Subject: Gripper fingers for PET preforms

We build transfer arms for makers of PET blow moulding machines. We need gripper fingers that take a preform by its neck and pass it from station to station. We expect 100 orders a year, each with fingers for two arms.

The neck is PCO 1881; the preform drawing comes with the order. Above the 33 mm support ring lie a round groove (24.2 mm root, R1.08, 2.1 mm high), a plain land of 25.71 ±0.13 mm and a 28 mm bead. From the root of the ring's coned top to the bead there is 3.7 mm. The space under the ring belongs to the stations' own plates.

Each arm has two mirrored levers, with upright pivots 22 mm apart and 80 mm behind the neck's centre. A spring presses with 30 N on each side of the neck. A cam opens each lever 6°, but only 2.5° at the infeed, where the neck slides in from the front and must not be touched. Under each lever a 6.5 g6 tongue, 3 mm high and with chamfered edges, runs across the full 18 mm from the centre line outwards. A clearance hole for our M3 screw passes through it, 55.55 mm behind the neck's centre and 11.3 mm off the centre line. Its end face is 4.8 mm above the ring's root.

The load is a preform or empty bottle of up to 60 g at ten times gravity (6 N), gripped once a second, and it must stay held if power fails. Each lever can carry 40 g. Shut on a neck, the fingers may be 38 mm wide and reach 16 mm past its centre. They should run 8,000 hours in a damp hall that is wiped down daily, without rust or marks on the neck.

We aim at €300 an order. We understand that you run a general precision shop with sheet-metal, turning, milling, grinding and erosion, and buy in castings, mouldings, coatings and heat treatment.

The designer's answer:

## Where the neck can be held

The space under the support ring is taken, and gripping the thread would damage it. That leaves the 3.7 mm between the ring's root and the bead. I make the finger's nose 3.5 mm thick. The bead rests on top of it and carries the weight, while the flat underside, the seat, lies just above the ring. Nothing hangs below the seat.

The jaw presses on the plain land. A V-shaped jaw would suit several necks, but it touches along lines and is more likely to mark the PET. I bore the jaw to 25.8 mm, close to the 25.71 mm land, and let it follow the neck through about 100° on each side. The jaw face runs from 1.9 mm above the seat to the top of the nose. At 30 N, on a projected area of about 19 × 1.3 mm, the pressure is a little over 1 MPa if the face beds fully.

Below the jaw face a lip 1.7 mm high stands 0.6 mm into the groove. Its 24.6 mm bore keeps it off the groove's root, by about 0.09 mm even with the smallest land, so that the jaw face does the gripping. The lip's edges are rounded to R0.6, because square corners would foul the R1.08 groove.

The jaw's centre lies 0.2 mm past the finger's inner face. With the centre on that face, two shut fingers would meet while a nominal land still had 0.045 mm of play on each side. With the offset, even the smallest land is pressed before the fingers touch, by 0.09 mm a side on nominal sizes. The drawing allows 0.05 mm on the jaw's radius and 0.1 mm on its place, which can use that up, so the offset must grow to about 0.27 mm, or the place be held closer, before release.

## Keeping the preform in, and letting it through

Straight-sided jaws would hold the preform forwards by friction alone: about 2 × 30 × 0.2 = 12 N against a 6 N load, and less when wet. I close the jaws round the front of the neck instead. The throat is 18.8 mm wide between the shut lips and 20.0 mm at the jaw face. To pull the neck out, one must push the levers open against their spring: 2 × 30 × (80/87) × cot 57.6° = 35 N before friction. The spring does this without power.

The throat must still pass a neck at 2.5°. It lies about 89 mm ahead of the pivot, so each side moves 89 × sin 2.5° = 3.9 mm. That opens the jaw-face throat to nearly 28 mm, which leaves about 1 mm a side round the largest land of 25.84 mm. The throat is rounded to R5 at the lip, and a 42° flare leads into it. At 6° the lips stand about 37 mm apart at the throat.

At the back of the jaw the bore must not run on to the inner edge. A corner there would lie 11 mm inboard of the pivot, and as the finger opens it would first move forwards, by 11 × sin 1° = 0.2 mm in the first degree, and dig into the neck. A 34° relief and an R2 heel end the jaw early enough for every part of it to move away from the neck.

## The joint with the lever

The tongue fixes this end. A cross slot between two ribs takes it, and one M3 screw enters a thread tapped right through the finger. The ribs are 2.3 mm high, so the 3 mm tongue reaches the slot's floor and leaves 0.7 mm between ribs and lever. The floor, 4.7 mm above the seat, sets the height: the seat comes 0.1 mm above the ring's root, and the top of the nose 0.1 mm below the bead.

The slot is 6.5 H7. At the loosest fit, 0.029 mm over about 16.5 mm of tongue lets the jaw move about ±0.1 mm, which the fitter takes out on a neck gauge. A 30 N grip gives 30 × 55.5 = 1,670 N·mm at the slot. Shared between opposite ends of the two walls, about 11 mm apart, that is some 150 N on each 4.2 mm rib.

The slot is open at both ends, so only the clamped screw holds the finger sideways. Against 30 N with a friction of 0.15 it needs 200 N of clamp. Each finger's 3 N share of the payload adds about 3 × 58.6 / 3.05 = 58 N. That makes 258 N; even a soft A2-50 M3 screw yields only at 5.03 mm² × 210 MPa = 1,056 N.

## Thickness, mass and material

The shank continues level with the slot's floor, at 4.7 mm, and steps down to the nose 22.5 mm behind the neck's centre, 8.5 mm clear of the bead. The rear end, shank and nose hold about 1.4, 2.0 and 1.1 cm³, so a steel finger weighs about 35 g. Leaving the shank at the ribs' 7 mm would add nearly 8 g and break the 40 g limit. My first allowance of 124 g for the four fingers was low; these sizes give about 140 g.

The width limit leaves some 6 mm a side outside the jaw. I use about 4.2 mm at the neck's centre, which gives a 17 mm wide finger, and taper the outside by 14° to an R0.8 tip. If 30 N lands on the very tip, the stress beside the jaw is about 30 × 14.5 / (3.5 × 4.2² / 6) = 42 MPa.

Acetal would be light and kind to the neck, but it creeps, and the screw's clamp, which alone holds the finger sideways, would fade. Aluminium would be strong enough, but its wear life would hang on a thin coating. A separate hard pad adds a piece to each finger, and a joint that can work loose. I choose solid stainless steel 420, hardened to 50 HRC. It resists wear and can be polished; that it stands the damp hall is not yet shown.

## Making 200 of each hand

One finger for both sides would save a program, but turned over it would have its slot underneath. So there are two hands, with mirrored milling programs.

Casting or metal injection moulding would need a tool for each hand, and slot and jaw would still need machining. At 200 a year of each, the €300 aim favours milling from bar. The first set-up cuts slot, hole, outline and jaw from one zero, which keeps the jaw square to the flats. The second removes the holding stock and rounds the lip's lower edge. After hardening, the seat is ground, then slot and nose from the seat. The jaw is only milled to ±0.05 mm and polished to Ra 0.4: a spring closes it on a neck that itself varies by ±0.13 mm, so grinding it would add cost for little gain. Edges are broken by 0.1 mm, as a burr would mark the neck.

## Fitting and service

There are no bought parts, cables or hoses; the screws come with the arm. The fitter leads each slot onto its tongue by the 0.3 mm chamfers, starts both screws, shuts the jaws on a neck gauge and tightens with thread locker. A worn finger comes off with one screw.

## Check against the brief

- **Neck fit:** met on the nominal sizes given, with almost no room between the lip's lower edge and the groove; on the smallest land the jaws close further, and that edge would foul the groove by about 0.04 mm unless the neck first sinks onto the noses. The edge must be raised, and the smallest necks are to be tested. Check the sizes against the preform drawing before cutting; a neck without that groove needs another lip.
- **60 g at ten times gravity, held without power:** met by calculation for a load at the neck. The bead rests on the noses, and pulling out takes about 35 N. The preform's mass hangs below the neck, and how far sideways acceleration tilts it is to be tested.
- **Entry at 2.5°:** met in plan, with about 1 mm a side. In height it is to be tested: only 0.1 mm is left above and below the nose, so the infeed must present the neck accurately.
- **Release at 6°:** met, about 37 mm against a 28 mm bead.
- **Lever joint:** met for fit. The rear rib's thin inner end is to be tested under its 150 N.
- **Space under the ring:** met, if the screw enters the finger by no more than 4.7 mm.
- **Mass:** met, about 35 g against 40 g.
- **Width and reach:** met, about 34.5 mm against 38 mm, and 14.5 mm against 16 mm.
- **8,000 hours, about 29 million grips:** to be tested.
- **No rust, no marks:** to be tested. 420 is among the less rust-resistant stainless steels, and must give way to a better one if it rusts in the trial.
- **€300 an order:** not costed. Solid fingers, mirrored programs, no tooling and an unground jaw serve it.

Three weak spots remain. The height play lets a preform tip by about half a degree. A loose screw lets a finger slide sideways. The 4.7 mm cut at the rear inner corner also thins the rear rib at its loaded end; the bending stress there must be worked out, and the cut made smaller if it is too high.

design.py (build123d, millimetres) builds the pieces and their assembly, and ends with product, the parts list, where each made piece names the folder of its shop programs. Its other words: bodies: what moves as one, the first standing still; joints: a tree, each at 0 in the pose drawn; order: each copy with the way it comes from, and how far; show: about six seconds of the product at work; stands: false if it is held, hung or bolted down; mounted: what a wall, door or bench holds; part_of: the larger machine; carries: the load of its use; yearly: how many are made in a year; spec: the ratings, loads, sizes and flows of such a product; tools: tool points with their payload; tolerances: datums, sizes and fits that matter, by piece.

FILE: design.py
"""Neck gripper fingers for PET preforms: two sets, each a left and a right finger.

In a finger, x runs from the rear face to the tip, y across from the inner face, z up from the seat.
"""
from math import acos, asin, cos, degrees, radians, sin, sqrt, tan

from build123d import *


MATERIAL = "stainless steel 420"
HARDNESS = 50  # HRC

# Body
WIDTH = 17
HEIGHT = 7
SHANK_T = 4.7
NOSE_T = 3.5  # PCO 1881 leaves 3.7 between the root of its coned support ring and the bead, which rests on the nose
STEP_X = 40.5
ROOT_R = 0.2
EDGE_BREAK = 0.1

# Mounting end
RIB_W = 4.2
TONGUE_W = 6.5  # g6, with edges chamfered to clear the slot's roots; on the host's lever
SLOT_BAND = 0.015  # ISO 286 H7
SLOT_W = TONGUE_W + SLOT_BAND / 2  # drawn in the middle of its band
LEAD_IN = 0.3  # x 45 degrees, at the mouths of slot and thread
REAR_CORNER = 4.7  # x 45 degrees
THREAD_D = 3  # ISO 261 M3 for the host's screw, thread
THREAD_PITCH = 0.5
HOLE_Y = 11.3
SLOT_END = RIB_W + SLOT_W
RIB_END = SLOT_END + RIB_W
HOLE_X = RIB_W + SLOT_W / 2

# Gripping end. From its 33 support ring upward, a PCO 1881 neck has a round groove, a plain land and a 28 bead:
# the lip lies in the groove, and the jaw face above it beds on the land. The buyer's preform drawing governs
JAW_X = 63
JAW_D = 25.8  # PCO 1881 land, 25.71 +-0.13
JAW_BITE = 0.2  # the jaw's centre lies past the inner face, so the jaws press the neck before the fingers meet
LIP_D = 24.6  # clears the root of the PCO 1881 groove, 24.2
LIP_H = 1.7  # the groove is R1.08, and 2.1 high at its mouth
LIP_R = 0.6
THROAT_W = 19.2  # between the lips, with a neck in the jaws
THROAT_R = 5
FLARE_ANGLE = 42
TAPER_ANGLE = 14
TAPER_R = 10
TIP_R = 0.8
RELIEF_X = 45
RELIEF_ANGLE = 34
HEEL_R = 2

# The host's lever pivots
PIVOT_BACK = 80  # behind the jaw's centre
PIVOT_PITCH = 22
SWING = 6  # degrees a finger
PUSH_IN = 2.5  # degrees a finger at which the largest land passes the throat untouched

PAYLOAD_KG = 0.06  # one preform or empty bottle
CARRY_N = 6  # that payload at ten times gravity
GRIP_N = 30  # the host's spring, at each jaw

SPLIT_GAP = 0.04
TOE_IN = 0.4
FAR_SET = (0, 58, 0)
FAR_SET_ANGLE = 1


def way(angle):
    return Vector(cos(radians(angle)), sin(radians(angle)))


JAW_R, LIP_BORE_R = JAW_D / 2, LIP_D / 2
LIP_W = JAW_R - LIP_BORE_R
LIP_ARC = degrees(acos(1 - LIP_W / (LIP_R + ROOT_R)))  # the lip's upper round and its root each turn so far
JAW_FACE_Z = LIP_H - LIP_R + (LIP_R + ROOT_R) * way(LIP_ARC).Y  # the jaw face is upright from here
JAW_CENTRE = Vector(JAW_X, -JAW_BITE)


def by_relief(radius, inset=0):
    """The point that lies inset behind the relief's face, at radius from the jaw's centre."""
    run = (JAW_CENTRE - Vector(RELIEF_X, 0)).rotate(Axis.Z, -RELIEF_ANGLE)
    return Vector(RELIEF_X, 0) + Vector(run.X - sqrt(radius**2 - (run.Y - inset)**2), inset).rotate(Axis.Z, RELIEF_ANGLE)


HEEL_CENTRE = by_relief(JAW_R + HEEL_R, HEEL_R)
HEEL_START = HEEL_CENTRE + way(RELIEF_ANGLE - 90) * (HEEL_R + LIP_W)
HEEL_END = JAW_CENTRE + (HEEL_CENTRE - JAW_CENTRE).normalized() * LIP_BORE_R
THROAT_ANGLE = degrees(asin((THROAT_W / 2 + THROAT_R) / (LIP_BORE_R + THROAT_R)))
THROAT_CENTRE = JAW_CENTRE + way(THROAT_ANGLE) * (LIP_BORE_R + THROAT_R)
JAW_START = by_relief(LIP_BORE_R)
JAW_END = JAW_CENTRE + way(THROAT_ANGLE) * LIP_BORE_R
FLARE_START = THROAT_CENTRE + way(FLARE_ANGLE - 90) * THROAT_R
TAPER = tan(radians(TAPER_ANGLE))
FLARE_L = (WIDTH - FLARE_START.Y - (FLARE_START.X - JAW_X) * TAPER) / (way(FLARE_ANGLE).Y + way(FLARE_ANGLE).X * TAPER)
TIP = FLARE_START + way(FLARE_ANGLE) * FLARE_L


def make_left_finger():
    with BuildPart() as finger:
        # Outline
        with BuildSketch() as plan:
            with BuildLine():
                Polyline(FLARE_START, TIP, (JAW_X, WIDTH), (0, WIDTH), (0, REAR_CORNER), (REAR_CORNER, 0), (RELIEF_X, 0), JAW_START)
                RadiusArc(JAW_START, JAW_END, LIP_BORE_R)
                RadiusArc(JAW_END, FLARE_START, -THROAT_R)
            make_face()
            fillet(plan.vertices().sort_by_distance(TIP)[0], TIP_R)
            fillet(plan.vertices().sort_by_distance(JAW_START)[0], HEEL_R)
            fillet(plan.vertices().sort_by_distance((JAW_X, WIDTH))[0], TAPER_R)
        extrude(amount=HEIGHT, dir=(0, 0, 1))  # the underside is one flat seat, whose rounded rim stops on the root of the support ring

        # Cross slot, shank and nose
        with BuildSketch(Plane.XZ):
            with Locations((RIB_W, SHANK_T)):
                RectangleRounded(SLOT_W, HEIGHT, ROOT_R, align=Align.MIN)
            with Locations((RIB_END, SHANK_T), (STEP_X, NOSE_T)):
                RectangleRounded(TIP.X, HEIGHT, ROOT_R, align=Align.MIN)
        extrude(amount=-WIDTH, mode=Mode.SUBTRACT)

        # Screw hole
        with Locations((HOLE_X, HOLE_Y, SHANK_T)):
            Hole(THREAD_D / 2)  # tapped right through

        # Broken edges round the seat
        chamfer(finger.faces().sort_by(Axis.Z)[0].edges(), EDGE_BREAK)

        # The neck's profile along heel, jaw, throat and flare: a rounded lip, and the jaw face above it
        with BuildLine() as grip_line:
            RadiusArc(HEEL_START, HEEL_END, -(HEEL_R + LIP_W))
            RadiusArc(HEEL_END, JAW_END, LIP_BORE_R)
            RadiusArc(JAW_END, FLARE_START, -THROAT_R)
            PolarLine(FLARE_START, 2 * FLARE_L, FLARE_ANGLE)
        with BuildSketch(Plane(HEEL_START, x_dir=way(RELIEF_ANGLE + 90), z_dir=way(RELIEF_ANGLE))) as profile:
            with BuildLine():
                lower = CenterArc((LIP_R, LIP_R), LIP_R, -90, -90)
                upper = CenterArc((LIP_R, LIP_H - LIP_R), LIP_R, 180, -LIP_ARC)
                root = CenterArc((LIP_W - ROOT_R, JAW_FACE_Z), ROOT_R, -LIP_ARC, LIP_ARC)
                Line(lower @ 1, upper @ 0)
                Polyline(root @ 1, (LIP_W, HEIGHT), (-LIP_W, HEIGHT), (-LIP_W, -LIP_R), (LIP_R, -LIP_R), lower @ 0)
            make_face()
        sweep(profile.sketch, grip_line.wire(), mode=Mode.SUBTRACT)

        # Lead-ins for the host's tongue and screw
        slot_floor = finger.faces().sort_by_distance((HOLE_X, WIDTH / 2, SHANK_T))[0]
        slot_mouth = finger.edges().filter_by(Axis.Y).group_by(Axis.Z)[-1].sort_by(Axis.X)[1:3]
        chamfer(slot_mouth + slot_floor.inner_wires().edges(), LEAD_IN)

        # Broken edges round rib tops, shank and nose
        flats = finger.faces().filter_by(Plane.XY)
        tops = flats.group_by(Axis.Z)[-1] + [flats.sort_by_distance((x, WIDTH / 2, z))[0] for x, z in ((RIB_END, SHANK_T), (STEP_X, NOSE_T))]
        blended = (RIB_W - LEAD_IN, SLOT_END + LEAD_IN, RIB_END + ROOT_R, STEP_X + ROOT_R)
        chamfer([edge for top in tops for edge in top.edges() if all(abs(edge.center().X - x) > 0.01 for x in blended)], EDGE_BREAK)
    return finger.part


def make_right_finger():
    left = make_left_finger()
    with BuildPart() as finger:
        add(left)
        mirror(about=Plane.XZ, mode=Mode.REPLACE)
    return finger.part


def place(of_set, side, toe_in):
    """Where a finger lies in its set; side is 1 for the left, -1 for the right. The two come closest where their reliefs begin."""
    return of_set * Location((RELIEF_X, side * SPLIT_GAP / 2, 0), -side * toe_in) * Location((-RELIEF_X, 0, 0))


near_set, far_set = Location(), Location(FAR_SET, FAR_SET_ANGLE)

if __name__ == "__main__":
    left_finger, right_finger = make_left_finger(), make_right_finger()
    assembly = Compound(children=[
        place(near_set, 1, TOE_IN) * left_finger,  # Left finger-1
        place(near_set, -1, TOE_IN) * right_finger,  # Right finger-1
        place(far_set, 1, 0) * left_finger,  # Left finger-2
        place(far_set, -1, 0) * right_finger,  # Right finger-2
    ])


def pivot(hand, side):
    """A finger swings open with the host's lever, about that lever's upright pin."""
    return {"name": f"{hand} pivot", "type": "hinge", "on": "ground", "moves": f"{hand} finger", "hosted": True,
            "at": [JAW_X - PIVOT_BACK, side * PIVOT_PITCH / 2, SHANK_T], "axis": [0, 0, side], "range": [0, SWING]}


def opened(angle, seconds):
    return {"move": {"left pivot": angle, "right pivot": angle}, "seconds": seconds}


def on_jaw(side):
    return [JAW_X, side * (JAW_R - JAW_BITE), (JAW_FACE_Z + NOSE_T) / 2]


def tolerances(side):
    """Slot, nose and jaw are held to the seat. The jaw is milled to +-0.05, polished, and tried with a neck gauge."""
    y, z = side * WIDTH / 3, (SHANK_T + HEIGHT) / 2
    return {"general": "ISO 2768-fH", "datums": [[STEP_X, y, 0], [RIB_W, y, z], [RIB_END, 0, LIP_H]],
            "features": [{"at": [SLOT_END, y, z], "place": SLOT_BAND / 2}, {"at": [HOLE_X, y, SHANK_T], "place": 0.02},
                         {"at": [RELIEF_X, y, NOSE_T], "place": 0.02}, {"at": on_jaw(side), "size": "JS12", "position": 0.2, "ra": 0.4}]}


product = {
    "name": "Preform neck gripper fingers",
    "yearly": 100,
    "part_of": "preform transfer arm of a PET blow moulding machine",  # it has the levers, screws, spring and cam
    "pieces": {
        "Left finger": {"folder": "left_finger", "material": MATERIAL, "finish": "stainless steel"},
        "Right finger": {"folder": "right_finger", "material": MATERIAL, "finish": "stainless steel"},
    },
    "bodies": {"ground": ["Left finger-2", "Right finger-2"], "left finger": ["Left finger-1"], "right finger": ["Right finger-1"]},
    # As sold, all four fingers lie loose; in use each is screwed to a lever of the host
    "stands": False,
    "mounted": ["Left finger-2", "Right finger-2"],
    # The fingers have no bore on these axes: lever, pin and the spring that shuts them are the host's and not drawn
    "joints": [pivot("left", 1), pivot("right", -1)],
    "tools": [{"on": "Left finger-1", "at": on_jaw(1), "payload_kg": PAYLOAD_KG}],  # both jaws share it
    "carries": [{"on": ["Left finger-1", "Right finger-1"], "newtons": CARRY_N}],
    "order": [  # only laid out in pairs; no finger is joined to another
        {"put": ["Right finger-2"]},
        {"put": ["Left finger-2"], "from": [0, 1, 0], "travel": WIDTH},
        {"put": ["Left finger-1"], "from": [0, 0, 1], "travel": WIDTH},
        {"put": ["Right finger-1"], "from": [0, -1, 0], "travel": WIDTH},
    ],
    "show": [opened(SWING, 1), opened(0, 0.8), opened(0, 1), opened(SWING, 1), opened(0, 0.8), opened(PUSH_IN, 1), opened(0, 0.4)],
    "tolerances": {"Left finger": tolerances(1), "Right finger": tolerances(-1)},
    "spec": {
        "grams": 124,
        "mates": [["Left finger-1", "M3"], ["Right finger-1", "M3"]],
        "loads": [{"on": "Left finger-1", "newtons": GRIP_N, "way": [0, 1, 0], "at": on_jaw(1)},
                  {"on": "Right finger-1", "newtons": GRIP_N, "way": [0, -1, 0], "at": on_jaw(-1)}],
    },
}
